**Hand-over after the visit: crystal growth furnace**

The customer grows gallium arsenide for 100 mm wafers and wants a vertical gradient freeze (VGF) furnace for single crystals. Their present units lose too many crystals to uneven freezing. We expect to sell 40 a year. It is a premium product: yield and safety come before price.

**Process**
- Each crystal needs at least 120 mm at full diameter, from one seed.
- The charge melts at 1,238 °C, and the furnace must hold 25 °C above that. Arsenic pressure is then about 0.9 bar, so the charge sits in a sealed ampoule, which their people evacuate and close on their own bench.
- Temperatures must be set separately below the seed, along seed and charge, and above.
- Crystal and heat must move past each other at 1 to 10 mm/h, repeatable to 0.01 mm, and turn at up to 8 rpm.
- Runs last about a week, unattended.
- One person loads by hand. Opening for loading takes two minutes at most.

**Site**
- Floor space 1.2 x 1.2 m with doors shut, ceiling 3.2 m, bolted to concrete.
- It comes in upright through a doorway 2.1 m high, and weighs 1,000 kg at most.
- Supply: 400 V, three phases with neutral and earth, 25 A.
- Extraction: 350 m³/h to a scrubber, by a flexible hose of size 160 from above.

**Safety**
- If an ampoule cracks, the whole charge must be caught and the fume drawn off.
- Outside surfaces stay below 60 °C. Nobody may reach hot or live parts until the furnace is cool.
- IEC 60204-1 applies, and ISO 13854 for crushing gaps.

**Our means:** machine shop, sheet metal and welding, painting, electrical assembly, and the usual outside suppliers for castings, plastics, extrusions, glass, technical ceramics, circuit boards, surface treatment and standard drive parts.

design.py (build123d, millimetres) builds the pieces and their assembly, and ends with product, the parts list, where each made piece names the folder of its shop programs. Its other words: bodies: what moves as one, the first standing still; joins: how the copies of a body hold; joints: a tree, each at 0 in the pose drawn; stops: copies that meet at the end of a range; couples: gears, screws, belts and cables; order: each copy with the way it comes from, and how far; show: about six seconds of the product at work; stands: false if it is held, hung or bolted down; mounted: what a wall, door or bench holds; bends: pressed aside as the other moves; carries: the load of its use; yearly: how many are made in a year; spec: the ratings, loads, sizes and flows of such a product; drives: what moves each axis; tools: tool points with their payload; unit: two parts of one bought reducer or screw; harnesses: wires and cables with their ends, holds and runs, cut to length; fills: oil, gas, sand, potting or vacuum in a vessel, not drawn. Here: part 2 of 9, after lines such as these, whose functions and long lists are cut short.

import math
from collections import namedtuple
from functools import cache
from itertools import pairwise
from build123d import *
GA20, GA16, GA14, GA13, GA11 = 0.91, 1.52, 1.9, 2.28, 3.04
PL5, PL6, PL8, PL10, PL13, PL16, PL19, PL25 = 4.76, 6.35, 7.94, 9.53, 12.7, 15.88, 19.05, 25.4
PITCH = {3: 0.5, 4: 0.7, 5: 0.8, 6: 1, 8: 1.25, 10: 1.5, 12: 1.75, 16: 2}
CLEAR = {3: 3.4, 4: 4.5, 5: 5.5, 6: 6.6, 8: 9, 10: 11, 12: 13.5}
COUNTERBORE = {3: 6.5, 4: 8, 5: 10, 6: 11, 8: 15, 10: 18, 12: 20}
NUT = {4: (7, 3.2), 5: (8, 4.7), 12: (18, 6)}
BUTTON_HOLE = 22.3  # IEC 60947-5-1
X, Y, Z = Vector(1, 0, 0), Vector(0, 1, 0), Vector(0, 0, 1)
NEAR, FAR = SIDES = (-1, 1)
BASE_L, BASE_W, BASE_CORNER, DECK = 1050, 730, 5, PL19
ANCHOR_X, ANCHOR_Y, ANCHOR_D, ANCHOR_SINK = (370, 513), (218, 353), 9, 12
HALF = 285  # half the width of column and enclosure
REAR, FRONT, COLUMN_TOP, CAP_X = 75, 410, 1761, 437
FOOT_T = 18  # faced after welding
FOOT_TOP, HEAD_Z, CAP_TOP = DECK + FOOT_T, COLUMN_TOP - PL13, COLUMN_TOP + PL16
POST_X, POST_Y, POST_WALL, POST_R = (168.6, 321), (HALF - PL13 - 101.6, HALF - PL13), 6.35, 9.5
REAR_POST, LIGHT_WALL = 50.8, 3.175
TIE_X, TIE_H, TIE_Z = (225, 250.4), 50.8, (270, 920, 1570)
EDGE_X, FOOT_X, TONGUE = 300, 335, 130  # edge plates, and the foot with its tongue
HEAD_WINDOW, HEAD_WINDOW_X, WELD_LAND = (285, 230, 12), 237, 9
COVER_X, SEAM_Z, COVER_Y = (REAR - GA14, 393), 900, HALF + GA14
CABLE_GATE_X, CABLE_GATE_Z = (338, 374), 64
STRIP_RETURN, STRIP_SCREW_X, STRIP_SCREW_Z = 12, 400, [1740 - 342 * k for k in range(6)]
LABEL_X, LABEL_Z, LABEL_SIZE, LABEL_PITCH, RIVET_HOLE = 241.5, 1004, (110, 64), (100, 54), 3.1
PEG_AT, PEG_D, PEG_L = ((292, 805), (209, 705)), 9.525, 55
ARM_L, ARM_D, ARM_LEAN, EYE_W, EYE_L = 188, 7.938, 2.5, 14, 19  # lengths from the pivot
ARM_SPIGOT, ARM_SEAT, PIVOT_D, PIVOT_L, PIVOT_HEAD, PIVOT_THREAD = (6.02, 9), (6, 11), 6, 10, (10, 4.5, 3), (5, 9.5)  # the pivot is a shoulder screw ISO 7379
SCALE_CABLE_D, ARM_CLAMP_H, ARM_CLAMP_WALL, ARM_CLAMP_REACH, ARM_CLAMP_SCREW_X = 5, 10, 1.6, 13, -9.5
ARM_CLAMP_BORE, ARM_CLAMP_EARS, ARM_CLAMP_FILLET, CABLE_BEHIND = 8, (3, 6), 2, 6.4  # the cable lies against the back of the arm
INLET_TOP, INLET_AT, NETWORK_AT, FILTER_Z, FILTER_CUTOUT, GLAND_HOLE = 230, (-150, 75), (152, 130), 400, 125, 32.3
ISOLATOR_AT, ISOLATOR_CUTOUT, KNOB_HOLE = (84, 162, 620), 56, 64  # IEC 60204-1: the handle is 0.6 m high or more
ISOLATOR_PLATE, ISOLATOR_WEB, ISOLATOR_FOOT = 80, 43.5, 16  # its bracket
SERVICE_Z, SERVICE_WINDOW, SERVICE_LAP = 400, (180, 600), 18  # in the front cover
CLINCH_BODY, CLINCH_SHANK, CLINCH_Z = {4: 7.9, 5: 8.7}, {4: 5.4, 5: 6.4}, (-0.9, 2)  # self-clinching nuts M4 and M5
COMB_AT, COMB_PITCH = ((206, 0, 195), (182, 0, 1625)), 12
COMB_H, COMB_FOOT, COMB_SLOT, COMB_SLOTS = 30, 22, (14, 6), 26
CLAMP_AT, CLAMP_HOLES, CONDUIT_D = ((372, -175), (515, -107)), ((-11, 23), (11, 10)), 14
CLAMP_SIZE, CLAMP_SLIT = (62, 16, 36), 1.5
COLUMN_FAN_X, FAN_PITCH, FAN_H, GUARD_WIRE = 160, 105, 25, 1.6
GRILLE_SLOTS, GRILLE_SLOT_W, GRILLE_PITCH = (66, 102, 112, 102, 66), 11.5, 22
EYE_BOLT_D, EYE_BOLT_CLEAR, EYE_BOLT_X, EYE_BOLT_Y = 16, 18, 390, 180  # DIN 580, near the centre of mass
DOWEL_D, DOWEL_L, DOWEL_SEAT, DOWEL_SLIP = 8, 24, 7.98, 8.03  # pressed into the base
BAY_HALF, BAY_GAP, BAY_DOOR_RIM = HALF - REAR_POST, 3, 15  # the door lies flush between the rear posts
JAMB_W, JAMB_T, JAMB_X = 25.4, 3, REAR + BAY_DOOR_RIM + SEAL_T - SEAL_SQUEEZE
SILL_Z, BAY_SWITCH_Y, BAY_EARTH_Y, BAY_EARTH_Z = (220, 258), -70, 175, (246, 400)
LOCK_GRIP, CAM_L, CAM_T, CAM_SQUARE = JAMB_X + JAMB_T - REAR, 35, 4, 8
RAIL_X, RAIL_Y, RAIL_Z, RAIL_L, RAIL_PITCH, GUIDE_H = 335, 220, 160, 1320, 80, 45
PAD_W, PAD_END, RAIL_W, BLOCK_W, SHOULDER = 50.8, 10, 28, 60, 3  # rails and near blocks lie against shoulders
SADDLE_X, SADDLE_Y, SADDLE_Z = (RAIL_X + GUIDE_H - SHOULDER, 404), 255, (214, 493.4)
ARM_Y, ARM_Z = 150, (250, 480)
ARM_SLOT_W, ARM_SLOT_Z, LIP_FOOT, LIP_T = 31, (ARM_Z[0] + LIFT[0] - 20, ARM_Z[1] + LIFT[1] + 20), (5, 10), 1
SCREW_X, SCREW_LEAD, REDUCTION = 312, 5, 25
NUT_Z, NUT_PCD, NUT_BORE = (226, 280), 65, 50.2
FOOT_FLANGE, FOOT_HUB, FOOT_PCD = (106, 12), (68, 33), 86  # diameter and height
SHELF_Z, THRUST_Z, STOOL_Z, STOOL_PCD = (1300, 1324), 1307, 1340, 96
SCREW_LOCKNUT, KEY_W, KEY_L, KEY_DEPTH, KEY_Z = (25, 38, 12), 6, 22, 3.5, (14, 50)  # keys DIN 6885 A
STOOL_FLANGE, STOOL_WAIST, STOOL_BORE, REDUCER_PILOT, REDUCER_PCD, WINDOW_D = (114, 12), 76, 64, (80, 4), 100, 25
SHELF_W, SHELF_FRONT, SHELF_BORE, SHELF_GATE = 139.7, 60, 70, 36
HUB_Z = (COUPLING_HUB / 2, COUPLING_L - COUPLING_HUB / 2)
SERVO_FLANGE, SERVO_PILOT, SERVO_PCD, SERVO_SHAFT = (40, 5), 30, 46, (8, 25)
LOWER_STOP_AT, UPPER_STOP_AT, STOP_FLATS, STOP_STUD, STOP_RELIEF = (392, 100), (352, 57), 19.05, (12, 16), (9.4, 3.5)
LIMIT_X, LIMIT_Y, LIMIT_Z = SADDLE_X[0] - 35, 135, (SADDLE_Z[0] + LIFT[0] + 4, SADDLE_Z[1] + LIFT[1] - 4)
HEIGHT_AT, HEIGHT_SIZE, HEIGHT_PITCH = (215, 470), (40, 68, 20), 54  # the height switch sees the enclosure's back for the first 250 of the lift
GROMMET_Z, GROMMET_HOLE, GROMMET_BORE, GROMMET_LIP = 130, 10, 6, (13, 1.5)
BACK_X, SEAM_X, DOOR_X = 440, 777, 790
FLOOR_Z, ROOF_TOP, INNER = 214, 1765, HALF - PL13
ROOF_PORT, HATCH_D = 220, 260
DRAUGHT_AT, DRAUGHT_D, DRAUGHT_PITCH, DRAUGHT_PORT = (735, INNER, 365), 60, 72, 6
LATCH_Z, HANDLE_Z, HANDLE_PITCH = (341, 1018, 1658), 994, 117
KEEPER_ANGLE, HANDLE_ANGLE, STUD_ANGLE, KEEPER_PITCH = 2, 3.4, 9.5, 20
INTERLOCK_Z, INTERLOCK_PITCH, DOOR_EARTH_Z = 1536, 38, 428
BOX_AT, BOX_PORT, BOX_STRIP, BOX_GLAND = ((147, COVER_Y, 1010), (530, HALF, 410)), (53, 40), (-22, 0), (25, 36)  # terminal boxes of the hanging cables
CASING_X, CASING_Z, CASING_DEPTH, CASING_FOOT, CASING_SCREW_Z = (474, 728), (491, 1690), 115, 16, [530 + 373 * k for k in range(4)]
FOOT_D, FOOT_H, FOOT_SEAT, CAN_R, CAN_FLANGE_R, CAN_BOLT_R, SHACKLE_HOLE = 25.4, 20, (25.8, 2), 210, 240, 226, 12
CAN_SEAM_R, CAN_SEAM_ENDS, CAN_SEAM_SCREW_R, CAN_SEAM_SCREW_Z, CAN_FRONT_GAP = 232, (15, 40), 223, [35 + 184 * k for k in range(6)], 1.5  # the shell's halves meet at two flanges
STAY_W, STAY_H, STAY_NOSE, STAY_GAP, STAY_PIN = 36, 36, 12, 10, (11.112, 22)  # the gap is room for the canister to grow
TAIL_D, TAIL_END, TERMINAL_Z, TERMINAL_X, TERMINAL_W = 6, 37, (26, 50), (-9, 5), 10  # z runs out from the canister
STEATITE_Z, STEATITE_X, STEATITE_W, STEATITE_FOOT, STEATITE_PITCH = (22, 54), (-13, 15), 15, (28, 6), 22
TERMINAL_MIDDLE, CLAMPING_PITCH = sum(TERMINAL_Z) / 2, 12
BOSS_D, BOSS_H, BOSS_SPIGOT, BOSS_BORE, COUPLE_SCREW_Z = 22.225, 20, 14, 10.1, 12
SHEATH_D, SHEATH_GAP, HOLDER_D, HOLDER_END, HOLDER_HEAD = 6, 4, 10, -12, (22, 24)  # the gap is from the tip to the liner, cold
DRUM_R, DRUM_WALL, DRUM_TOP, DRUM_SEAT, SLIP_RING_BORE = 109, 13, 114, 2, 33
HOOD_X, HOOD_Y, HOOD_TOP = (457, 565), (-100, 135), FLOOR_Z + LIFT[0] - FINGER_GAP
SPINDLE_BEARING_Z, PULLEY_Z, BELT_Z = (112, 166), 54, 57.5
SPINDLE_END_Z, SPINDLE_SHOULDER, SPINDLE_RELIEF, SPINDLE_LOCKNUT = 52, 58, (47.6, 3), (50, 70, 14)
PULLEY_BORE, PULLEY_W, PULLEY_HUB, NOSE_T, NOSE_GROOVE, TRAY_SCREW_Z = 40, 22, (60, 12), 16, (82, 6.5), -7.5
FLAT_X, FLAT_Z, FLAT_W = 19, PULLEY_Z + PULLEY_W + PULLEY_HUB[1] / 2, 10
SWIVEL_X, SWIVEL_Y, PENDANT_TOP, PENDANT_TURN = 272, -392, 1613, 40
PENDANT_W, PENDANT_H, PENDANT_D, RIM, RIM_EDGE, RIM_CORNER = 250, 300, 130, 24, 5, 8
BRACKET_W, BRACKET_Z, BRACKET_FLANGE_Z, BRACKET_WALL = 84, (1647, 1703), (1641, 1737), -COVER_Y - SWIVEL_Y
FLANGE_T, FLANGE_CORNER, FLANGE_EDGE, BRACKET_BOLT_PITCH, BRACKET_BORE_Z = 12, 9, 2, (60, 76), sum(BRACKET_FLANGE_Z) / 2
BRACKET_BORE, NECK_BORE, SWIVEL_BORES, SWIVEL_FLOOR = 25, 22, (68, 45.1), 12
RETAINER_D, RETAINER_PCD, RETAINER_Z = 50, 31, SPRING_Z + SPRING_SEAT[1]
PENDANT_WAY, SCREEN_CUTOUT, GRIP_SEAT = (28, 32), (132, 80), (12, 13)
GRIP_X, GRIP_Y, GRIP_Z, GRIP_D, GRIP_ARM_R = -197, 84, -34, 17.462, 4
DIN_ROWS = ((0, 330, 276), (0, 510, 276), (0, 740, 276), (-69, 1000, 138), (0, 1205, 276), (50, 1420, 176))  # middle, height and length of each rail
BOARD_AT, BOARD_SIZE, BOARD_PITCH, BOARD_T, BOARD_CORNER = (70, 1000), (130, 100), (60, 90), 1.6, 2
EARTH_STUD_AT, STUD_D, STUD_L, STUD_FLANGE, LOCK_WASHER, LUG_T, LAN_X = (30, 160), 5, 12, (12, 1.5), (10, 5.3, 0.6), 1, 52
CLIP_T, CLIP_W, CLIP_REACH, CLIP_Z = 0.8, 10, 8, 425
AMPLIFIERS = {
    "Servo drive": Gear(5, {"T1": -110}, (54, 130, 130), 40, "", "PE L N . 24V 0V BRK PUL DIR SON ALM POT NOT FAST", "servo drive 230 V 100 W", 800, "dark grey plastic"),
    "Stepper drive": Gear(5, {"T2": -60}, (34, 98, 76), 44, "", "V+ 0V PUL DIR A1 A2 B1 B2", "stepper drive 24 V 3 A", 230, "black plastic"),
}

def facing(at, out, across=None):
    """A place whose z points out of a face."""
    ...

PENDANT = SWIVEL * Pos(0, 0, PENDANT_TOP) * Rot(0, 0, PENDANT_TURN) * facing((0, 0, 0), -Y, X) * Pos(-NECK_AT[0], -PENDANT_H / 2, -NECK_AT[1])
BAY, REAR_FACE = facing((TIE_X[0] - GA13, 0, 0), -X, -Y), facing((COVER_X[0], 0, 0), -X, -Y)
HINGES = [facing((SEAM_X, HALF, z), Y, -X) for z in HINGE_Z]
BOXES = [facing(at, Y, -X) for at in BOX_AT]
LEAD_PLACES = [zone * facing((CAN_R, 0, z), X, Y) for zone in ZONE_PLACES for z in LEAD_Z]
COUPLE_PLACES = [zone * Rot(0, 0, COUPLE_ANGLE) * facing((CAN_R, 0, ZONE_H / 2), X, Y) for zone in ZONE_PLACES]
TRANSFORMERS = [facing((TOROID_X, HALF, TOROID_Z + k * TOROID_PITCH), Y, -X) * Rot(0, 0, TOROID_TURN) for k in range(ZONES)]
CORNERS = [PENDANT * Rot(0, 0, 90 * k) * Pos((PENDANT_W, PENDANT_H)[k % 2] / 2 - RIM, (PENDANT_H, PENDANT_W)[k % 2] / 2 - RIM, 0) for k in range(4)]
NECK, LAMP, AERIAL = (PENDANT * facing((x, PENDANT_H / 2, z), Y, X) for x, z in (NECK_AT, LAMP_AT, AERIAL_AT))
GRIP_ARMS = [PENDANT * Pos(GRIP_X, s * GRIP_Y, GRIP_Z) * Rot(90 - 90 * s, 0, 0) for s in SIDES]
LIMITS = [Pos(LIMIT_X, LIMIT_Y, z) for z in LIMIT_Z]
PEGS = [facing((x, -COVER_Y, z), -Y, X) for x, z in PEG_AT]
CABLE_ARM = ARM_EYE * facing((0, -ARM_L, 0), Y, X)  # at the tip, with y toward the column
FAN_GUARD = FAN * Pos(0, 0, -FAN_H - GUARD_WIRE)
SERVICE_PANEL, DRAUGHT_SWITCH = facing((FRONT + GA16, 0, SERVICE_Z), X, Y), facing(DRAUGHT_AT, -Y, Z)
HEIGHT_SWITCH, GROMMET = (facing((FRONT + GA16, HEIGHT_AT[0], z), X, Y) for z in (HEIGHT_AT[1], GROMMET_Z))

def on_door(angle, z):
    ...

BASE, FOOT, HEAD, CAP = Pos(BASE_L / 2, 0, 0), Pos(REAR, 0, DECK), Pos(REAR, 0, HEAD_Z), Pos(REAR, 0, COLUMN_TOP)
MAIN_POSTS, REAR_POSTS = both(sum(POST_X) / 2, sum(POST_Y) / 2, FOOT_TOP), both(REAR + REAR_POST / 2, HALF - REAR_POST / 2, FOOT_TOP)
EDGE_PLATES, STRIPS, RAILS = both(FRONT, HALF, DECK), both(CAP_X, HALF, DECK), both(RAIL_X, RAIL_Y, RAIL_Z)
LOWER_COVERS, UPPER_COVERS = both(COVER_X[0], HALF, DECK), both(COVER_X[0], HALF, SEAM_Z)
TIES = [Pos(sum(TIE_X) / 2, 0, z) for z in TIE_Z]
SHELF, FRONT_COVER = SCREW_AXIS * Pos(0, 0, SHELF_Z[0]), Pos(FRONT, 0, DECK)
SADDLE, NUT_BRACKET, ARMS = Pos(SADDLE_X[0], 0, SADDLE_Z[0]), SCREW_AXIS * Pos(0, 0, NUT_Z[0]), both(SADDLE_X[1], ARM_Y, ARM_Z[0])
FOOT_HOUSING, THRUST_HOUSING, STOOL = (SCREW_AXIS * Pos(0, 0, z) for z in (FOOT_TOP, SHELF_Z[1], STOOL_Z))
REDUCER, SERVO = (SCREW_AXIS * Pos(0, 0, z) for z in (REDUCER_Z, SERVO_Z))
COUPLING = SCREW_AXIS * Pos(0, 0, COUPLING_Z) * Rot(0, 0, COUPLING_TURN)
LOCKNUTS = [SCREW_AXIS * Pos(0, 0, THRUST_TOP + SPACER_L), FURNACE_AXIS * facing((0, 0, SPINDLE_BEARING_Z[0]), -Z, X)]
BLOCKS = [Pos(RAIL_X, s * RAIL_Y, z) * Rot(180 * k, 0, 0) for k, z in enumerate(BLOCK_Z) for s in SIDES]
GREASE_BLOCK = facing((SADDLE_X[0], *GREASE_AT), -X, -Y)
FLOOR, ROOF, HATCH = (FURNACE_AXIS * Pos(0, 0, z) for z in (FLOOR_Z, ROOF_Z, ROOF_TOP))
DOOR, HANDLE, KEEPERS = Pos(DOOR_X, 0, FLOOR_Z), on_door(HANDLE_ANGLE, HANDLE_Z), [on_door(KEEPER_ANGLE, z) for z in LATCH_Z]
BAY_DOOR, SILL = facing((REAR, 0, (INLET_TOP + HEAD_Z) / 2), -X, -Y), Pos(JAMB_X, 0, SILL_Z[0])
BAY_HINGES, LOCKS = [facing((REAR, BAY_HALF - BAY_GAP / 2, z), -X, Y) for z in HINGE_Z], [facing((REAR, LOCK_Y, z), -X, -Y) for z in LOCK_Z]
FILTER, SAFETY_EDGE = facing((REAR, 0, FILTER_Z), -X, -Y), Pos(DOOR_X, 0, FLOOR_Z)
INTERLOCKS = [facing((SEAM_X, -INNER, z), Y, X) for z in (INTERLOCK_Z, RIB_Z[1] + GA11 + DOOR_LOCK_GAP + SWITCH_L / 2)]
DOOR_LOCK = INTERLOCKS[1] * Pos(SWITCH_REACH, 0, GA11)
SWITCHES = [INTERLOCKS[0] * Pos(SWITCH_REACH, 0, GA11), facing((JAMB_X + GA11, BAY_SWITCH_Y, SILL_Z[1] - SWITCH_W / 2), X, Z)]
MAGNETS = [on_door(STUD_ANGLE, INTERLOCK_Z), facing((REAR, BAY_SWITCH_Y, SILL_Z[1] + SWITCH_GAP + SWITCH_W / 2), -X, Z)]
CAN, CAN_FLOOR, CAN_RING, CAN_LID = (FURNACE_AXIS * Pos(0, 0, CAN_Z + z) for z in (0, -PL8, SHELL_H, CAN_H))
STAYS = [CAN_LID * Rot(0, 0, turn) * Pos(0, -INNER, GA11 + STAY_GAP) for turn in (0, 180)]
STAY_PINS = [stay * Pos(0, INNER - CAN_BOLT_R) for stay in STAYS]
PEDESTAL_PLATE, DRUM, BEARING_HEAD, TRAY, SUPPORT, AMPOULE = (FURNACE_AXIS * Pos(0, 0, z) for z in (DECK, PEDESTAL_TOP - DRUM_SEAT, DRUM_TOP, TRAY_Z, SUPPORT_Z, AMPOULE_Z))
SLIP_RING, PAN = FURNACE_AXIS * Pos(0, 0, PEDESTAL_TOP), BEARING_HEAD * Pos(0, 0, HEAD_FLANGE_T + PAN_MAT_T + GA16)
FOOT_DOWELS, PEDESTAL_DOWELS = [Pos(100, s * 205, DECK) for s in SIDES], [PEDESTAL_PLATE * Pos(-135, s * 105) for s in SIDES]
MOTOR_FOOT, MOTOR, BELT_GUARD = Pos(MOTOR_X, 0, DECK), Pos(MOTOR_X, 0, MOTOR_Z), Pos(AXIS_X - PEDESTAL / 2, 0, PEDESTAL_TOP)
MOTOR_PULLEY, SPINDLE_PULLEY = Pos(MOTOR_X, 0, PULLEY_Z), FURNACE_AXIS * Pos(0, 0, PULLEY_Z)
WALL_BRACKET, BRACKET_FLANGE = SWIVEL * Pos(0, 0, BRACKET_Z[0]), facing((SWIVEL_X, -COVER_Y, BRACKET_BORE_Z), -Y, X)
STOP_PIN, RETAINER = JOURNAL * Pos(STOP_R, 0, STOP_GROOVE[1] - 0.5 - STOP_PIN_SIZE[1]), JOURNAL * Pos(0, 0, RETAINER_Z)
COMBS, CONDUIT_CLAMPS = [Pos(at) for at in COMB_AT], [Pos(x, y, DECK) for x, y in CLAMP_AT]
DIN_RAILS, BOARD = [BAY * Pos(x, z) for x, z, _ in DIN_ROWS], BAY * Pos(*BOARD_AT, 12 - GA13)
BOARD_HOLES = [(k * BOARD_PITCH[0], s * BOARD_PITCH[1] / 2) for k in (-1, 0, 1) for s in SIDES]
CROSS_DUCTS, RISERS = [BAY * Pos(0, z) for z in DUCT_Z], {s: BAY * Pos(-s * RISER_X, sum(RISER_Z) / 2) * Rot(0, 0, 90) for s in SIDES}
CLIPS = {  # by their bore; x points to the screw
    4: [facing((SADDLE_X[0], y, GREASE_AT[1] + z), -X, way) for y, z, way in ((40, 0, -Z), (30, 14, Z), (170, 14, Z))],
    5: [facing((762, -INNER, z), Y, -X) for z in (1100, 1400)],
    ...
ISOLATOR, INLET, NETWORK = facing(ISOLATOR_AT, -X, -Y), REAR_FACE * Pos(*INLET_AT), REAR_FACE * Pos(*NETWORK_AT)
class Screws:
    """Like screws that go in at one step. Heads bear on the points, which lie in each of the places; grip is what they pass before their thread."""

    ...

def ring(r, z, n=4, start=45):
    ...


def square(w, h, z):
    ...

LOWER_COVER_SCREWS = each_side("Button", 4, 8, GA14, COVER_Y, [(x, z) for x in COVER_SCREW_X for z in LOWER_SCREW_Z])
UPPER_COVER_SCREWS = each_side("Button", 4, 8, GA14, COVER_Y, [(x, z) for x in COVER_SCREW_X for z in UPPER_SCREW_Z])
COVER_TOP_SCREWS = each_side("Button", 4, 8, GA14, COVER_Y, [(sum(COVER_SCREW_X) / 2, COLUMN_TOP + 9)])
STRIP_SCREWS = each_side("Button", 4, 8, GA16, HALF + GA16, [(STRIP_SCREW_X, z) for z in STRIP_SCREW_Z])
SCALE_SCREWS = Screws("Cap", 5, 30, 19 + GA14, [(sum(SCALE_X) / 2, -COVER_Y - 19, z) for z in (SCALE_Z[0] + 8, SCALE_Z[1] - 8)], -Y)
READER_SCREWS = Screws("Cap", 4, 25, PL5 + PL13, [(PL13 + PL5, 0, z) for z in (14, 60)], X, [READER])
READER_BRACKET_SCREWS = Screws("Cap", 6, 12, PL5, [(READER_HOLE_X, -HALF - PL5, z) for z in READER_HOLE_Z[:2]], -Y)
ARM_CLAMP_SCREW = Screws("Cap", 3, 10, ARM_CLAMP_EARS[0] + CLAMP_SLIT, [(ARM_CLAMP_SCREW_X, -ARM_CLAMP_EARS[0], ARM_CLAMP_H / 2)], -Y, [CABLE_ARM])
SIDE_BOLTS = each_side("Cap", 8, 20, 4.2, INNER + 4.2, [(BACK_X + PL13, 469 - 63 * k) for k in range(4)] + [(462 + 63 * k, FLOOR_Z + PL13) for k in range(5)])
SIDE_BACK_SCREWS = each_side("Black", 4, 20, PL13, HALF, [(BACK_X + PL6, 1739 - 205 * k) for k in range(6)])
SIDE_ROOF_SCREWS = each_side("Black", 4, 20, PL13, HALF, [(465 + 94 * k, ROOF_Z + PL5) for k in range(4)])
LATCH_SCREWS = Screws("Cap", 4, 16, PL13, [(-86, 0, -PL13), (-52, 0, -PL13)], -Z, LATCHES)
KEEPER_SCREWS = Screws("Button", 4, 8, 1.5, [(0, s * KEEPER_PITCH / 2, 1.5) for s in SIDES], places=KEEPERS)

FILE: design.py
MAGNET_SCREWS = [Screws("Black", 3, 8, GA16 + 0.1, [(0, s * INTERLOCK_PITCH / 2, 0) for s in SIDES], places=[magnet]) for magnet in MAGNETS]
DOOR_EARTH_SCREW = Screws("Button", 4, 12, GA16, [(0, 0, 0)], places=[on_door(STUD_ANGLE, DOOR_EARTH_Z)])
DOOR_LUG = DOOR_EARTH_SCREW.seats[0] * facing((0, 0, -GA16 - NUT[4][1] - LUG_T), -Z)  # under a second nut
BRACKET_BOLTS = Screws("Cap", 8, 25, FLANGE_T + GA14, square(*BRACKET_BOLT_PITCH, FLANGE_T), places=[BRACKET_FLANGE])
FOOT_BOLTS = Screws("Cap", 12, 35, FOOT_T, [(x, s * y, FOOT_TOP) for x, y in ((147, 255), (100, 170), (290, 150), (388, 62)) for s in SIDES])
CAP_BOLTS = Screws("Cap", 10, 16, 5, [(x, s * 140, COLUMN_TOP + 5) for x in (110, 380) for s in SIDES])
FRONT_SCREWS = Screws("Button", 4, 8, GA16, [(FRONT + GA16, s * (HALF - PL6), 90 + 318 * k) for s in SIDES for k in range(6)], X)
SERVICE_SCREWS = Screws("Button", 4, 6, GA16, [(s * (SERVICE_WINDOW[0] + SERVICE_LAP) / 2, 280 * k, GA16) for s in SIDES for k in (-1, 0, 1)], places=[SERVICE_PANEL])
INLET_SCREWS = Screws("Button", 4, 8, GA14, [(s * (HALF - 23), z, 0) for s in SIDES for z in (70, 200)], places=[REAR_FACE])
HEIGHT_SCREWS = Screws("Cap", 4, 16, 11.5, [(0, s * HEIGHT_PITCH / 2, 11.5) for s in SIDES], places=[HEIGHT_SWITCH])
PEG_SCREWS = Screws("Cap", 5, 16, GA14, [(0, 0, -GA14)], -Z, PEGS)
CLAMP_SCREWS = Screws("Cap", 4, 40, 31, [(s * 25.5, 0, 31) for s in SIDES], places=CONDUIT_CLAMPS)
RAIL_BOLTS = Screws("Cap", 8, 25, 14, [(14, 0, z) for z in range(20, RAIL_L, RAIL_PITCH)], X, RAILS.values())
BLOCK_BOLTS = Screws("Cap", 8, 25, 15.5, [(GUIDE_H + 15.5, y, z) for y, z, _ in square(40, 40, 0)], X, BLOCKS)
NUT_BOLTS = Screws("Cap", 8, 25, 12, ring(NUT_PCD / 2, -12) + ring(NUT_PCD / 2, -12, 2, 90), -Z, [NUT_BRACKET])
NUT_BRACKET_BOLTS = Screws("Cap", 10, 30, 16, [(SADDLE_X[0] + 16, y, sum(NUT_Z) / 2 + z) for y, z, _ in square(100, 30, 0)], X)
GREASE_SCREWS = Screws("Cap", 4, 25, 16, [(0, s * 22, 16) for s in SIDES], places=[GREASE_BLOCK])
FOOT_HOUSING_BOLTS = Screws("Cap", 8, 25, FOOT_FLANGE[1], ring(FOOT_PCD / 2, FOOT_FLANGE[1]), places=[FOOT_HOUSING])
STOOL_BOLTS = Screws("Cap", 8, 45, 28, ring(STOOL_PCD / 2, STOOL_FLANGE[1]), places=[STOOL])
REDUCER_SCREWS = Screws("Cap", 6, 20, 10, ring(REDUCER_PCD / 2, 10), places=[REDUCER])
COUPLING_SCREWS = Screws("Cap", 6, 20, 8.75, [(8, 18, z) for z in HUB_Z], X, [COUPLING])
LOCKING_SCREWS = [Screws("Set", 5, 6, 0, [(d / 2 + 6, 0, h / 2)], X, [at * Rot(0, 0, 120 * k) for k in range(3)]) for at, (d, _, h) in zip(LOCKNUTS, (SCREW_LOCKNUT, SPINDLE_LOCKNUT))]
SERVO_SCREWS = Screws("Cap", 4, 16, SERVO_FLANGE[1], ring(SERVO_PCD / 2, SERVO_FLANGE[1]), places=[SERVO])
LIMIT_SCREWS = Screws("Cap", 5, 10, GA11, [(x, POST_Y[0] - LIMIT_Y - GA11, 0) for x in (-70, -45)], -Y, LIMITS)
ARM_BOLTS = Screws("Cap", 12, 80, BACK_X + PL25 - SADDLE_X[1], [(BACK_X + PL25, s * ARM_Y, 275 + 60 * k) for s in SIDES for k in range(4)], X)
ARM_SCREWS = Screws("Cap", 8, 45, 26, [(26, 0, z) for z in (55, 175)], X, ARMS.values())
FLOOR_BOLTS = Screws("Cap", 10, 35, 14.4, [(BACK_X + PL13, s * y, FLOOR_Z + 11) for s in SIDES for y in (70, 210)], -Z)
ROOF_SCREWS = Screws("Black", 4, 20, PL10, [(BACK_X + PL6, y, ROOF_TOP) for y in (-180, 0, 180)])
HATCH_SCREWS = Screws("Button", 4, 8, GA14, ring((ROOF_PORT + HATCH_D) / 4, GA14), places=[HATCH])
FAN_SCREWS = Screws("Cap", 4, 35, FAN_H + GUARD_WIRE, square(FAN_PITCH, FAN_PITCH, 0), -Z, [FAN_GUARD])
DRAUGHT_SCREWS = Screws("Cap", 4, 10, 3, [(s * DRAUGHT_PITCH / 2, 0, 3) for s in SIDES], places=[DRAUGHT_SWITCH])
HINGE_SCREWS, BAY_HINGE_SCREWS = (Screws("Button", 5, 10, 2.5, [(15, s * 18, 2.5) for s in SIDES], places=row) for row in (HINGES, BAY_HINGES))
HINGE_DOOR_SCREWS, BAY_DOOR_SCREWS = (Screws("Button", 5, 10, 2.5, [(SEAM_X - DOOR_X, s * 18, 2.5) for s in SIDES], places=row) for row in (HINGES, BAY_HINGES))
CAM_SCREWS = Screws("Button", 6, 10, 0.2, [(0, 0, -LOCK_GRIP - CAM_T)], -Z, LOCKS)
HANDLE_SCREWS = Screws("Button", 6, 12, GA16 + 0.05, [(0, s * HANDLE_PITCH / 2, -GA16 - 0.05) for s in SIDES], -Z, [HANDLE])
DOOR_SCREWS, DOOR_CLINCH_SCREWS = (HANDLE_SCREWS, MAGNET_SCREWS[0], DOOR_EARTH_SCREW), (KEEPER_SCREWS, HINGE_DOOR_SCREWS)
INTERLOCK_PLATE_SCREWS = Screws("Cap", 4, 10, GA11, [(-25, s * 15, GA11) for s in SIDES], places=INTERLOCKS)
*SWITCH_SCREWS, DOOR_LOCK_SCREWS = (Screws("Cap", 3, 20, 17.2, [(0, s * INTERLOCK_PITCH / 2, 17.2) for s in SIDES], places=[unit]) for unit in (*SWITCHES, DOOR_LOCK))
BOX_SCREWS = [Screws("Cap", 4, 10, 3, [(s * 15, y, 3) for s in SIDES for y in (-62, 18)], places=[box]) for box in BOXES]
BOX_LID_SCREWS = [Screws("Button", 4, 12, 3, square(108, 148, 70), places=[box]) for box in BOXES]
TRANSFORMER_BOLTS = Screws("Cap", 10, 100, 87.5, [(0, 0, 87.5)], places=TRANSFORMERS)
CASING_SCREWS = Screws("Button", 4, 8, GA16, [(x + s * 10, HALF + GA16, z) for s, x in zip(SIDES, CASING_X) for z in CASING_SCREW_Z], Y)
CAN_BOLTS = Screws("Cap", 8, 45, 37.2, ring(CAN_BOLT_R, -37.2), -Z, [CAN_FLOOR])
CAN_SEAM_SCREWS = Screws("Button", 4, 8, GA16, [(GA16, s * CAN_SEAM_SCREW_R, z) for s in SIDES for z in CAN_SEAM_SCREW_Z], X, [CAN])
LID_SCREWS = Screws("Button", 6, 10, GA11, ring(CAN_BOLT_R, GA11, 6, 0), places=[CAN_LID])
STAY_SCREWS = Screws("Cap", 4, 10, GA11, [(s * 10, GA11, STAY_H - 10) for s in SIDES], Y, STAYS)
STAY_PIN_SCREWS = Screws("Cap", 5, 10, GA11, [(0, 0, GA11)], places=STAY_PINS)
TERMINAL_SCREWS = Screws("Cap", 3, 10, STEATITE_FOOT[1], [(STEATITE_X[1] - STEATITE_FOOT[1], s * STEATITE_PITCH / 2, TERMINAL_MIDDLE) for s in SIDES], -X, LEAD_PLACES)
CLAMPING_SCREWS = Screws("Set", 4, 6, 0, [(TERMINAL_X[0], 0, TERMINAL_MIDDLE + s * CLAMPING_PITCH / 2) for s in SIDES], -X, LEAD_PLACES)
COUPLE_SCREWS = Screws("Set", 4, 6, 0, [(HOLDER_D / 2 + 6, 0, COUPLE_SCREW_Z)], X, COUPLE_PLACES)
PEDESTAL_BOLTS = Screws("Cap", 8, 20, 4.2, square(270, 270, 4.2), places=[PEDESTAL_PLATE])
DRUM_SCREWS = Screws("Cap", 6, 16, 4.2, ring(DRUM_R - DRUM_WALL / 2, -4.2), -Z, [DRUM])
BEARING_HEAD_SCREWS = Screws("Cap", 6, 16, 3.8, ring(DRUM_R - DRUM_WALL / 2, 3.8), places=[BEARING_HEAD])
TRAY_SCREWS = Screws("Set", 6, 10, 0, [(NOSE_GROOVE[0] / 2 + 10, 0, TRAY_SCREW_Z)], X, [TRAY * Rot(0, 0, 120 * k) for k in range(3)])
SLIP_RING_SCREWS = Screws("Cap", 4, 10, 3, ring(22, 3, 3, 0), places=[SLIP_RING])
SPINDLE_PULLEY_SCREW = Screws("Set", 6, 10, 0, [(FLAT_X + 10, 0, FLAT_Z - PULLEY_Z)], X, [SPINDLE_PULLEY])
MOTOR_PULLEY_SCREW = Screws("Set", 4, 8, 0, [(11.5, 0, 26.5)], X, [MOTOR_PULLEY])
MOTOR_SCREWS = Screws("Cap", 3, 10, PL5, square(31, 31, -PL5), -Z, [MOTOR])
MOTOR_FOOT_SCREWS = Screws("Cap", 6, 16, PL5, square(36, 144, PL5), places=[MOTOR_FOOT])
HOOD_SCREWS = Screws("Black", 4, 8, GA16, [(x, y + s * 9, DECK + GA16) for x in (470, 555) for s, y in zip(SIDES, HOOD_Y)])
BELT_GUARD_SCREWS = Screws("Black", 4, 8, GA16, [(25, s * 66, GA16) for s in SIDES], places=[BELT_GUARD])
CORNER_SCREWS = [[Screws("Cap", 5, 16, 4, [(*at, z) for z in (-22, 22 - PENDANT_D)], out, [corner]) for at, out in (((4, 14), X), ((14, 4), Y))] for corner in CORNERS]
PENDANT_BACK_SCREWS = Screws("Button", 4, 8, GA11, square(PENDANT_W - 37, 200, -PENDANT_D), -Z, [PENDANT])
NECK_SCREWS = Screws("Cap", 5, 16, 4, ring(28, -4), -Z, [NECK])
RETAINER_SCREWS = Screws("Button", 4, 12, GA11, ring(RETAINER_PCD / 2, GA11), places=[RETAINER])
LAMP_SCREWS = Screws("Cap", 4, 10, 4, ring(26, -4), -Z, [LAMP])
GRIP_SCREWS = Screws("Cap", 5, 16, 4, [(-GRIP_X - PENDANT_W / 2 + 4, y, 0) for y in (9, 28)], X, GRIP_ARMS)
PANEL_SCREWS = Screws("Button", 6, 10, GA13, [(s * 120, z, 0) for s in SIDES for z in TIE_Z], places=[BAY])
DIN_SCREWS = Screws("Button", 4, 6, 1, [(x + s * (length / 2 - 18), z, 1) for x, z, length in DIN_ROWS for s in SIDES], places=[BAY])
DUCT_SCREWS = Screws("Button", 4, 6, 1.5, [(s * 100, 0, 1.5) for s in SIDES], places=CROSS_DUCTS)
RISER_SCREWS = Screws("Button", 4, 6, 1.5, [(x, 0, 1.5) for x in (-470, 0, 440)], places=RISERS.values())
AMPLIFIER_SCREWS = Screws("Cap", 4, 10, 4, [(x, DIN_ROWS[gear.row][1] + s * (gear.size[1] / 2 + 6), 4) for gear in AMPLIFIERS.values() for x in gear.tags.values() for s in SIDES], places=[BAY])
BOARD_SCREWS = Screws("Black", 3, 8, BOARD_T, [(*at, BOARD_T) for at in BOARD_HOLES], places=[BOARD])
PLATE_EARTH_SCREW = Screws("Earth", 4, 8, LUG_T, [(75, 380, LUG_T)], places=[BAY])
COLUMN_EARTH_SCREW = Screws("Earth", 6, 10, LUG_T, [(200, POST_Y[0] - LUG_T, 110)], -Y)
WALL_EARTH_SCREWS = Screws("Earth", 4, 8, LUG_T, [(x, INNER - LUG_T, z) for x, z in ((640, 1430), (745, 300))], -Y)
ENCLOSURE_EARTH_SCREW = Screws("Earth", 4, 8, LUG_T, [(650, HALF + LUG_T, 525)], Y)
SILL_EARTH_SCREW = Screws("Earth", 4, 8, LUG_T, [(JAMB_X + GA11 + LUG_T, BAY_EARTH_Y, BAY_EARTH_Z[0])], X)
CAN_EARTH_SCREW = Screws("Earth", 6, 10, LUG_T + GA11, ring(CAN_BOLT_R, GA11 + LUG_T, 1, 105), places=[CAN_LID])
CLIP_SCREWS = {bore: Screws("Button", 4, 8, 2 * CLIP_T, [(bore / 2 + CLIP_REACH, 0, 2 * CLIP_T)], places=places) for bore, places in CLIPS.items()}
ISOLATOR_BRACKET_SCREWS = Screws("Cap", 5, 10, GA11, [(-ISOLATOR_FOOT - 7, s * 20, ISOLATOR_AT[0] - POST_X[0] + GA11) for s in SIDES], places=[ISOLATOR])
ISOLATOR_SCREWS = Screws("Button", 4, 8, 4, square(64, 64, 4), places=[ISOLATOR])
FILTER_SCREWS = Screws("Button", 4, 12, 6, square(138, 138, 6), places=[FILTER])
CLINCHED = (SERVICE_SCREWS, HEIGHT_SCREWS, CAN_SEAM_SCREWS, KEEPER_SCREWS, FILTER_SCREWS)  # these go into clinch nuts M4


# ---------------------------------------------------------------- features
CUT = Mode.SUBTRACT
STANDING = (Align.CENTER, Align.CENTER, Align.MIN)


def machine(place):
    """Within it, blocks, rods and screw holes take the machine's coordinates, in a piece whose own origin stands at place."""
    return Locations(place.inverse())


def about(half, middle=0):
    return middle - half, middle + half


def block(x, y, z, mode=Mode.ADD):
    with Locations((min(x), min(y), min(z))):
        Box(*(abs(b - a) for a, b in (x, y, z)), align=Align.MIN, mode=mode)


def rod(d, start, way, length, mode=Mode.ADD):
    with Locations(facing(start, way)):
        Cylinder(d / 2, length, align=STANDING, mode=mode)


def turned(profile, mode=Mode.ADD, arc=360):
    """A profile of (radius, z) revolved about z."""
    with BuildSketch(Plane.XZ) as section:
        Polygon(*profile, align=None)
    revolve(section.sketch, Axis.Z, arc, mode=mode)


def tube(outer, inner, z0, z1, mode=Mode.ADD):
    turned([(inner, z0), (outer, z0), (outer, z1), (inner, z1)], mode)


def disc(d, z0, z1, mode=Mode.ADD):
    rod(d, (0, 0, z0), Z, z1 - z0, mode)


def rim(builder, d, *heights):
    """The round edges of this diameter at these heights."""
    return [edge for edge in builder.edges().filter_by(GeomType.CIRCLE) if abs(2 * edge.radius - d) < 1e-3 and any(abs(edge.arc_center.Z - z) < 1e-3 for z in heights)]


def slab(w, h, r, z0, z1, at=(0, 0), mode=Mode.ADD):
    """A rectangle with round corners, from z0 to z1."""
    with BuildSketch(Plane.XY.offset(z0)) as outline, Locations(at):
        RectangleRounded(w, h, r)
    extrude(outline.sketch, z1 - z0, mode=mode)


def prism(points, plane, length, mode=Mode.ADD):
    """An outline drawn out evenly to both sides of its plane."""
    with BuildSketch(plane) as outline:
        Polygon(*points, align=None)
    extrude(outline.sketch, length / 2, both=True, mode=mode)


def hexagon(flats, z0, z1, mode=Mode.ADD):
    with BuildSketch(Plane.XY.offset(z0)) as outline:
        RegularPolygon(flats / 2, 6, major_radius=False)
    extrude(outline.sketch, z1 - z0, mode=mode)


def folded(points, t, r, plane, width):
    """Sheet of thickness t along a middle line, bent with the inner radius r."""
    with BuildSketch(plane) as section:
        with BuildLine():
            FilletPolyline(*points, radius=r + t / 2)
        trace(line_width=t)
    extrude(section.sketch, width, dir=plane.z_dir)


def clearance(*sets, sunk=0):
    """Clearance holes; sunk: with a counterbore that reaches so far above the head's seat."""
    for screws in sets:
        with Locations(*[seat * Pos(0, 0, -screws.grip - 0.5) for seat in screws.seats]):
            Cylinder(CLEAR[screws.d] / 2, screws.grip + 1, align=STANDING, mode=CUT)
        if sunk:
            with Locations(*screws.seats):
                Cylinder(COUNTERBORE[screws.d] / 2, sunk, align=STANDING, mode=CUT)


def tapped(*sets, through=0):
    """Threads: through a wall so thick, or blind, two pitches past the screw and drilled three deeper."""
    for screws in sets:
        pitch = PITCH[screws.d]
        end = screws.grip + through + 0.5 if through else screws.length + 2 * pitch
        with Locations(*[seat * Pos(0, 0, -end) for seat in screws.seats]):
            Cylinder(screws.d / 2, end - screws.grip + 1.5, align=STANDING, mode=CUT)
            if not through:
                Cylinder(round(screws.d - pitch, 1) / 2, 6 * pitch, mode=CUT)


def clinch_seats(*sets):
    """Where these screws' clinch nuts stand, behind a sheet of gauge 16."""
    return [seat * facing((0, 0, -screws.grip - GA16), -Z) for screws in sets for seat in screws.seats]


def clinch_holes(*sets):
    for screws in sets:
        with Locations(*clinch_seats(screws)):
            Cylinder(CLINCH_SHANK[screws.d] / 2, 4 * GA16, mode=CUT)


def dowel_holes(places, d, depth):
    with Locations(*places):
        Cylinder(d / 2, 2 * depth, mode=CUT)


def fan_grille(x, z0, z1):
    """Slots over a 120 mm fan."""
    with BuildSketch(Plane.XY.offset(z0)) as slots:
        for k, length in enumerate(GRILLE_SLOTS, -2):
            with Locations((x, k * GRILLE_PITCH)):
                SlotOverall(length, GRILLE_SLOT_W)
    extrude(slots.sketch, z1 - z0, mode=CUT)


# ---------------------------------------------------------------- base and column
def make_base_plate():
    with BuildPart() as plate:
        slab(BASE_L, BASE_W, BASE_CORNER, 0, DECK)
        with Locations(*[at for x in ANCHOR_X for y in ANCHOR_Y for at in square(2 * x, 2 * y, DECK)]):
            CounterSinkHole(ANCHOR_D / 2, ANCHOR_SINK / 2, counter_sink_angle=90)
        with machine(BASE):
            tapped(FOOT_BOLTS, PEDESTAL_BOLTS, MOTOR_FOOT_SCREWS, through=DECK)
            tapped(HOOD_SCREWS, CLAMP_SCREWS)
            dowel_holes(FOOT_DOWELS + PEDESTAL_DOWELS, DOWEL_SEAT, DECK)
    return plate.part


def make_column_foot():
    with BuildPart() as foot, machine(FOOT):
        block((REAR, FOOT_X), about(HALF), (DECK, FOOT_TOP))
        block((FOOT_X, FRONT), about(TONGUE), (DECK, FOOT_TOP))
        clearance(FOOT_BOLTS)
        dowel_holes(FOOT_DOWELS, DOWEL_SLIP, FOOT_T)
        tapped(FOOT_HOUSING_BOLTS, through=FOOT_T)
        for s in SIDES:
            rod(STOP_STUD[0], (LOWER_STOP_AT[0], s * LOWER_STOP_AT[1], DECK), Z, FOOT_T, CUT)
    return foot.part

def make_column_head():
    with BuildPart() as head:
        block((0, FRONT - REAR), about(HALF), (0, PL13))
        slab(*HEAD_WINDOW, 0, PL13, (HEAD_WINDOW_X - REAR, 0), CUT)  # the fan hangs in this window; drive and upper limit are reached through it
        with machine(HEAD):
            for side, x in ((NEAR, SWIVEL_X - BRACKET_W / 2), (FAR, EDGE_X)):  # room under the covers for the welds on the edge plates
                block((x - WELD_LAND, FRONT), (side * HALF, side * (HALF - WELD_LAND)), (HEAD_Z, COLUMN_TOP), CUT)
            for s in SIDES:  # room for the eye bolts' shanks
                rod(EYE_BOLT_CLEAR, (EYE_BOLT_X, s * EYE_BOLT_Y, HEAD_Z), Z, PL13, CUT)
            tapped(CAP_BOLTS, through=PL13)
    return head.part


def make_column_cap():
    with BuildPart() as cap:
        block((0, CAP_X - REAR), about(HALF), (0, PL16))
        fan_grille(COLUMN_FAN_X - REAR, 0, PL16)
        with machine(CAP):
            clearance(CAP_BOLTS, sunk=12)
            tapped(*COVER_TOP_SCREWS.values(), FAN_SCREWS)
            for s in SIDES:  # M16 for eye bolts
                rod(EYE_BOLT_D, (EYE_BOLT_X, s * EYE_BOLT_Y, COLUMN_TOP), Z, PL16, CUT)
    return cap.part


def main_post(side):
    w, h, length = POST_X[1] - POST_X[0], POST_Y[1] - POST_Y[0], HEAD_Z - FOOT_TOP
    with BuildPart() as post:
        slab(w, h, POST_R, 0, length)
        slab(w - 2 * POST_WALL, h - 2 * POST_WALL, POST_R - POST_WALL, 0, length, mode=CUT)
        with machine(MAIN_POSTS[side]):
            tapped(RAIL_BOLTS, through=RAIL_X - POST_X[1] + POST_WALL)
            if side == NEAR:  # the way of the pendant's cables
                rod(BRACKET_BORE, (SWIVEL_X, -POST_Y[1], BRACKET_BORE_Z), Y, h, CUT)
            else:
                tapped(LIMIT_SCREWS, COLUMN_EARTH_SCREW, ISOLATOR_BRACKET_SCREWS, CLIP_SCREWS[10], through=POST_WALL)
    return post.part


def make_near_main_post():
    return main_post(NEAR)


def make_far_main_post():
    return main_post(FAR)


def rear_post(side):
    with BuildPart() as post:
        slab(REAR_POST, REAR_POST, 2 * LIGHT_WALL, 0, HEAD_Z - FOOT_TOP)
        slab(REAR_POST - 2 * LIGHT_WALL, REAR_POST - 2 * LIGHT_WALL, LIGHT_WALL, 0, HEAD_Z - FOOT_TOP, mode=CUT)
        with machine(REAR_POSTS[side]):
            tapped(LOWER_COVER_SCREWS[side], UPPER_COVER_SCREWS[side], INLET_SCREWS, BAY_HINGE_SCREWS, through=LIGHT_WALL)
    return post.part


def make_near_rear_post():
    return rear_post(NEAR)


def make_far_rear_post():
    return rear_post(FAR)


def make_cross_tie():
    with BuildPart() as tie:
        with BuildSketch(Plane.XZ):
            RectangleRounded(TIE_X[1] - TIE_X[0], TIE_H, 2 * LIGHT_WALL)
            offset(amount=-LIGHT_WALL, mode=CUT)
        extrude(amount=POST_Y[0], both=True)
        with machine(TIES[0]):
            tapped(PANEL_SCREWS, through=LIGHT_WALL)
    return tie.part


def edge_plate(side):
    y = (side * POST_Y[1], side * HALF)
    with BuildPart() as plate, machine(EDGE_PLATES[side]):
        block((EDGE_X, FRONT), y, (FOOT_TOP, HEAD_Z))
        block((CABLE_GATE_X[1] + 2, FRONT), y, (DECK, FOOT_TOP))
        if side == NEAR:  # a pad for the pendant, and a gate for the pedestal's cables
            block((SWIVEL_X - BRACKET_W / 2, EDGE_X), y, (BRACKET_FLANGE_Z[0] - 6, HEAD_Z))
            block((FOOT_X, CABLE_GATE_X[1] + 2), y, (DECK, CABLE_GATE_Z + 12), CUT)
            rod(PENDANT_WAY[0], (SWIVEL_X, -HALF, BRACKET_BORE_Z), Y, PL13, CUT)
            tapped(BRACKET_BOLTS, SCALE_SCREWS, through=PL13)
        tapped(LOWER_COVER_SCREWS[side], UPPER_COVER_SCREWS[side], STRIP_SCREWS[side], through=PL13)
        tapped(FRONT_SCREWS)
    return plate.part


def make_near_edge_plate():
    return edge_plate(NEAR)


def make_far_edge_plate():
    return edge_plate(FAR)


def make_rail_pad():
    with BuildPart() as pad:
        block((POST_X[1] - RAIL_X, SHOULDER), about(PAD_W / 2), (-PAD_END, RAIL_L + PAD_END))
        block((0, SHOULDER), (-RAIL_W / 2, PAD_W / 2), (-PAD_END, RAIL_L + PAD_END), CUT)
        with machine(RAILS[NEAR]):
            tapped(RAIL_BOLTS, through=RAIL_X - POST_X[1])
    return pad.part


def make_drive_shelf():
    t = SHELF_Z[1] - SHELF_Z[0]
    with BuildPart() as shelf:
        block((SHELF_FRONT - SHELF_W, SHELF_FRONT), about(POST_Y[0]), (0, t))
        rod(SHELF_BORE, (0, 0, 0), Z, t, CUT)
        block((0, SHELF_FRONT), about(SHELF_GATE / 2), (0, t), CUT)  # the screw comes in from the front
        for s in SIDES:
            rod(STOP_STUD[0], (UPPER_STOP_AT[0] - SCREW_X, s * UPPER_STOP_AT[1], 0), Z, t, CUT)
        with machine(SHELF):
            tapped(STOOL_BOLTS, through=t)
    return shelf.part


def lower_cover(side):
    y = (side * HALF, side * COVER_Y)
    with BuildPart() as cover, machine(LOWER_COVERS[side]):
        block(COVER_X, y, (DECK + 1, SEAM_Z - 0.5))
        clearance(LOWER_COVER_SCREWS[side])
        if side == NEAR:
            block(CABLE_GATE_X, y, (DECK, CABLE_GATE_Z), CUT)
            clearance(SCALE_SCREWS, PEG_SCREWS)
    return cover.part


def upper_cover(side):
    with BuildPart() as cover, machine(UPPER_COVERS[side]):
        block(COVER_X, (side * HALF, side * COVER_Y), (SEAM_Z + 0.5, CAP_TOP))
        clearance(UPPER_COVER_SCREWS[side], COVER_TOP_SCREWS[side])
        if side == NEAR:
            clearance(SCALE_SCREWS, BRACKET_BOLTS)
            rod(PENDANT_WAY[1], (SWIVEL_X, -COVER_Y, BRACKET_BORE_Z), Y, GA14, CUT)
            for x, z, _ in square(*LABEL_PITCH, 0):
                rod(RIVET_HOLE, (LABEL_X + x, -COVER_Y, LABEL_Z + z), Y, GA14, CUT)
        else:
            tapped(BOX_SCREWS[0], through=GA14)
            rod(BOX_PORT[1], Z * BOX_PORT[0] + BOX_AT[0], -Y, GA14, CUT)
    return cover.part


def make_near_lower_cover():
    return lower_cover(NEAR)


def make_far_lower_cover():
    return lower_cover(FAR)


def make_near_upper_cover():
    return upper_cover(NEAR)


def make_far_upper_cover():
    return upper_cover(FAR)


def gap_strip(side):
    """Shields the gap between column and enclosure."""
    t = GA16 / 2
    with BuildPart() as strip:
        folded([(COVER_X[1] + 0.5 - CAP_X, side * t), (-t, side * t), (-t, -side * STRIP_RETURN)], GA16, GA16, Plane.XY.offset(1), COLUMN_TOP - DECK - 3)
        with machine(STRIPS[side]):
            clearance(STRIP_SCREWS[side])
    return strip.part


def make_near_gap_strip():
    return gap_strip(NEAR)


def make_far_gap_strip():
    return gap_strip(FAR)


def make_front_cover():
    low, high = ARM_SLOT_Z
    with BuildPart() as cover:
        block((0, GA16), about(HALF - 0.5), (1, COLUMN_TOP - DECK - 1))
        with BuildSketch(Plane.YZ), Locations(*[(s * ARM_Y, (low + high) / 2 - DECK) for s in SIDES]):
            SlotOverall(high - low, ARM_SLOT_W, rotation=90)
        with BuildSketch(Plane.YZ), Locations((0, SERVICE_Z - DECK)):
            RectangleRounded(*SERVICE_WINDOW, 10)
        extrude(amount=GA16, mode=CUT)
        with machine(FRONT_COVER):
            clearance(FRONT_SCREWS)
            clinch_holes(SERVICE_SCREWS, HEIGHT_SCREWS)
            rod(GROMMET_HOLE, GROMMET.position, -X, GA16, CUT)
    return cover.part


def make_service_panel():
    """With the furnace raised, it opens on the grease nipple, the screw's foot and the lower limit switch."""
    with BuildPart() as panel:
        slab(*(size + 2 * SERVICE_LAP for size in SERVICE_WINDOW), 6, 0, GA16)
        with machine(SERVICE_PANEL):
            clearance(SERVICE_SCREWS)
    return panel.part


def make_slot_lip():
    """A pair of them closes each slot of the front cover; the saddle's arm parts them."""
    root, lead_in = ARM_SLOT_W / 2 + 10, 25
    with BuildPart() as lip:
        block(about(LIP_T / 2), (0.2, root), ARM_SLOT_Z)
        block(about(LIP_FOOT[0] / 2), (root, root + LIP_FOOT[1]), ARM_SLOT_Z)
        prism([(0, ARM_Z[0] - lead_in), (PL13, ARM_Z[0]), (PL13, ARM_Z[1]), (0, ARM_Z[1] + lead_in)], Plane.YZ, LIP_T, CUT)
    return lip.part


def make_inlet_panel():
    with BuildPart() as panel:
        block(about(HALF - 0.5), (DECK + 1, INLET_TOP - 0.5), (-GA14, 0))
        rod(GLAND_HOLE, (*INLET_AT, 0), -Z, GA14, CUT)  # gland M32 x 1.5
        rod(BUTTON_HOLE, (*NETWORK_AT, 0), -Z, GA14, CUT)
        with machine(REAR_FACE):
            clearance(INLET_SCREWS)
    return panel.part


def make_rating_plate():
    with BuildPart() as plate:
        with BuildSketch():
            RectangleRounded(*LABEL_SIZE, 3)
            with GridLocations(*LABEL_PITCH, 2, 2):
                Circle(RIVET_HOLE / 2, mode=CUT)
        extrude(amount=GA20)
    return plate.part


def make_cable_comb():
    """Cables are tied to the bridges between its slots."""
    t = GA11 / 2
    end = POST_Y[0] - t
    with BuildPart() as comb:
        folded([(COMB_FOOT, -end), (t, -end), (t, end), (COMB_FOOT, end)], GA11, GA11, Plane.XY.offset(-COMB_H / 2), COMB_H)
        with BuildSketch(Plane.YZ), GridLocations(COMB_PITCH, 1, COMB_SLOTS, 1):
            SlotOverall(*COMB_SLOT, rotation=90)
        extrude(amount=GA11, mode=CUT)
    return comb.part


def make_conduit_clamp():
    """Its two screws draw the slits shut on the conduits."""
    length, width, height = CLAMP_SIZE
    with BuildPart() as clamp:
        slab(length, width, 2, 0, height)
        for x, z in CLAMP_HOLES:
            rod(CONDUIT_D, (x, -width / 2, z), Y, width, CUT)
            block((x, math.copysign(length / 2, x)), about(width / 2), about(CLAMP_SLIT / 2, z), CUT)
        with machine(CONDUIT_CLAMPS[0]):
            clearance(CLAMP_SCREWS, sunk=6)
    return clamp.part


def make_cable_peg():
    """Tapped alike at both ends."""
    with BuildPart() as peg:
        disc(PEG_D, 0, PEG_L / 2)
        chamfer(rim(peg, PEG_D, 0), 0.5)
        with machine(PEGS[0]):
            tapped(PEG_SCREWS)
        mirror(about=Plane.XY.offset(PEG_L / 2))
    return peg.part


def make_arm_pivot():
    (head_d, head_h, key), (d, length) = PIVOT_HEAD, PIVOT_THREAD
    with BuildPart() as screw:
        disc(head_d, 0, head_h)
        chamfer(rim(screw, head_d, head_h), 0.5)
        disc(PIVOT_D - 0.03, -PIVOT_L, 0)
        disc(d, -PIVOT_L - length, -PIVOT_L)
        hexagon(key, head_h / 2, head_h, CUT)
    return screw.part


def make_arm_eye():
    """Swings on the shoulder of its screw."""
    with BuildPart() as eye:
        with BuildSketch():
            Rectangle(EYE_W, EYE_L, align=(Align.CENTER, Align.MAX))
            fillet(vertices().group_by(Axis.Y)[0], 2)
            Circle(EYE_W / 2)
            Circle(PIVOT_D / 2, mode=CUT)
        extrude(amount=PL10 / 2, both=True)
        rod(ARM_SEAT[0], (0, -EYE_L, 0), Y, ARM_SEAT[1], CUT)
    return eye.part


def make_cable_arm():
    (spigot_d, spigot_l), shoulder = ARM_SPIGOT, ARM_L - EYE_L
    with BuildPart() as arm:
        disc(ARM_D, 0, shoulder)
        disc(spigot_d, shoulder, shoulder + spigot_l)
        chamfer(rim(arm, ARM_D, 0) + rim(arm, spigot_d, shoulder + spigot_l), 0.5)
    return arm.part


def round_arm_and_cable(wall):
    """The outline that wraps the arm and the cable behind it."""
    big, small = ARM_CLAMP_BORE / 2 + wall, SCALE_CABLE_D / 2 + wall
    out = X.rotate(Axis.Z, math.degrees(math.asin((big - small) / CABLE_BEHIND)))
    front, back = out * big, out * small + Y * CABLE_BEHIND
    with BuildSketch() as outline:
        with BuildLine():
            Line(front, back)
            mirror(about=Plane.YZ)
            ThreePointArc((-front.X, front.Y), (0, -big), front)
            ThreePointArc(back, (0, CABLE_BEHIND + small), (-back.X, back.Y))
        make_face()
    return outline.sketch


def arm_clamp_outline():
    collar, (near, far) = round_arm_and_cable(ARM_CLAMP_WALL), ARM_CLAMP_EARS
    with BuildSketch() as outline:
        add(collar)
        with Locations((-ARM_CLAMP_REACH, -near)):
            RectangleRounded(ARM_CLAMP_REACH, near + CLAMP_SLIT + far, 0.5, align=Align.MIN)
        fillet([corner for corner in outline.vertices() if ARM_CLAMP_SCREW_X < corner.X < 0 and round(corner.Y, 3) in (-near, CLAMP_SLIT + far)], ARM_CLAMP_FILLET)
    return outline.sketch


def make_arm_clamp():
    """A slit collar: its screw draws the ears together, and pinches the scale's cable against the arm."""
    outline, bore, (near, far) = arm_clamp_outline(), round_arm_and_cable(0), ARM_CLAMP_EARS
    with BuildPart() as clamp:
        with BuildSketch():
            add(outline)
            add(bore, mode=CUT)
        extrude(amount=ARM_CLAMP_H, dir=Z)
        block((-ARM_CLAMP_REACH, 0), (0, CLAMP_SLIT), (0, ARM_CLAMP_H), CUT)
        with machine(CABLE_ARM):
            tapped(ARM_CLAMP_SCREW, through=far)
        rod(CLEAR[ARM_CLAMP_SCREW.d], (ARM_CLAMP_SCREW_X, 0, ARM_CLAMP_H / 2), -Y, near, CUT)
    return clamp.part


# ---------------------------------------------------------------- door of the electrical bay
def rebate_bar(length):
    with BuildPart() as bar:
        Box(JAMB_T, JAMB_W, length, align=STANDING)
    return bar.part


def make_bay_jamb():
    return rebate_bar(HEAD_Z - SILL_Z[1])


def make_bay_lintel():
    return rebate_bar(2 * (BAY_HALF - JAMB_W))


def make_bay_sill():
    t = GA11 / 2
    with BuildPart() as sill:
        folded([(REAR + 0.5 - JAMB_X, t), (t, t), (t, SILL_Z[1] - SILL_Z[0])], GA11, 4, Plane.XZ.offset(-BAY_HALF), 2 * BAY_HALF)
        with machine(SILL):
            tapped(SWITCH_SCREWS[1], SILL_EARTH_SCREW, through=GA11)
    return sill.part
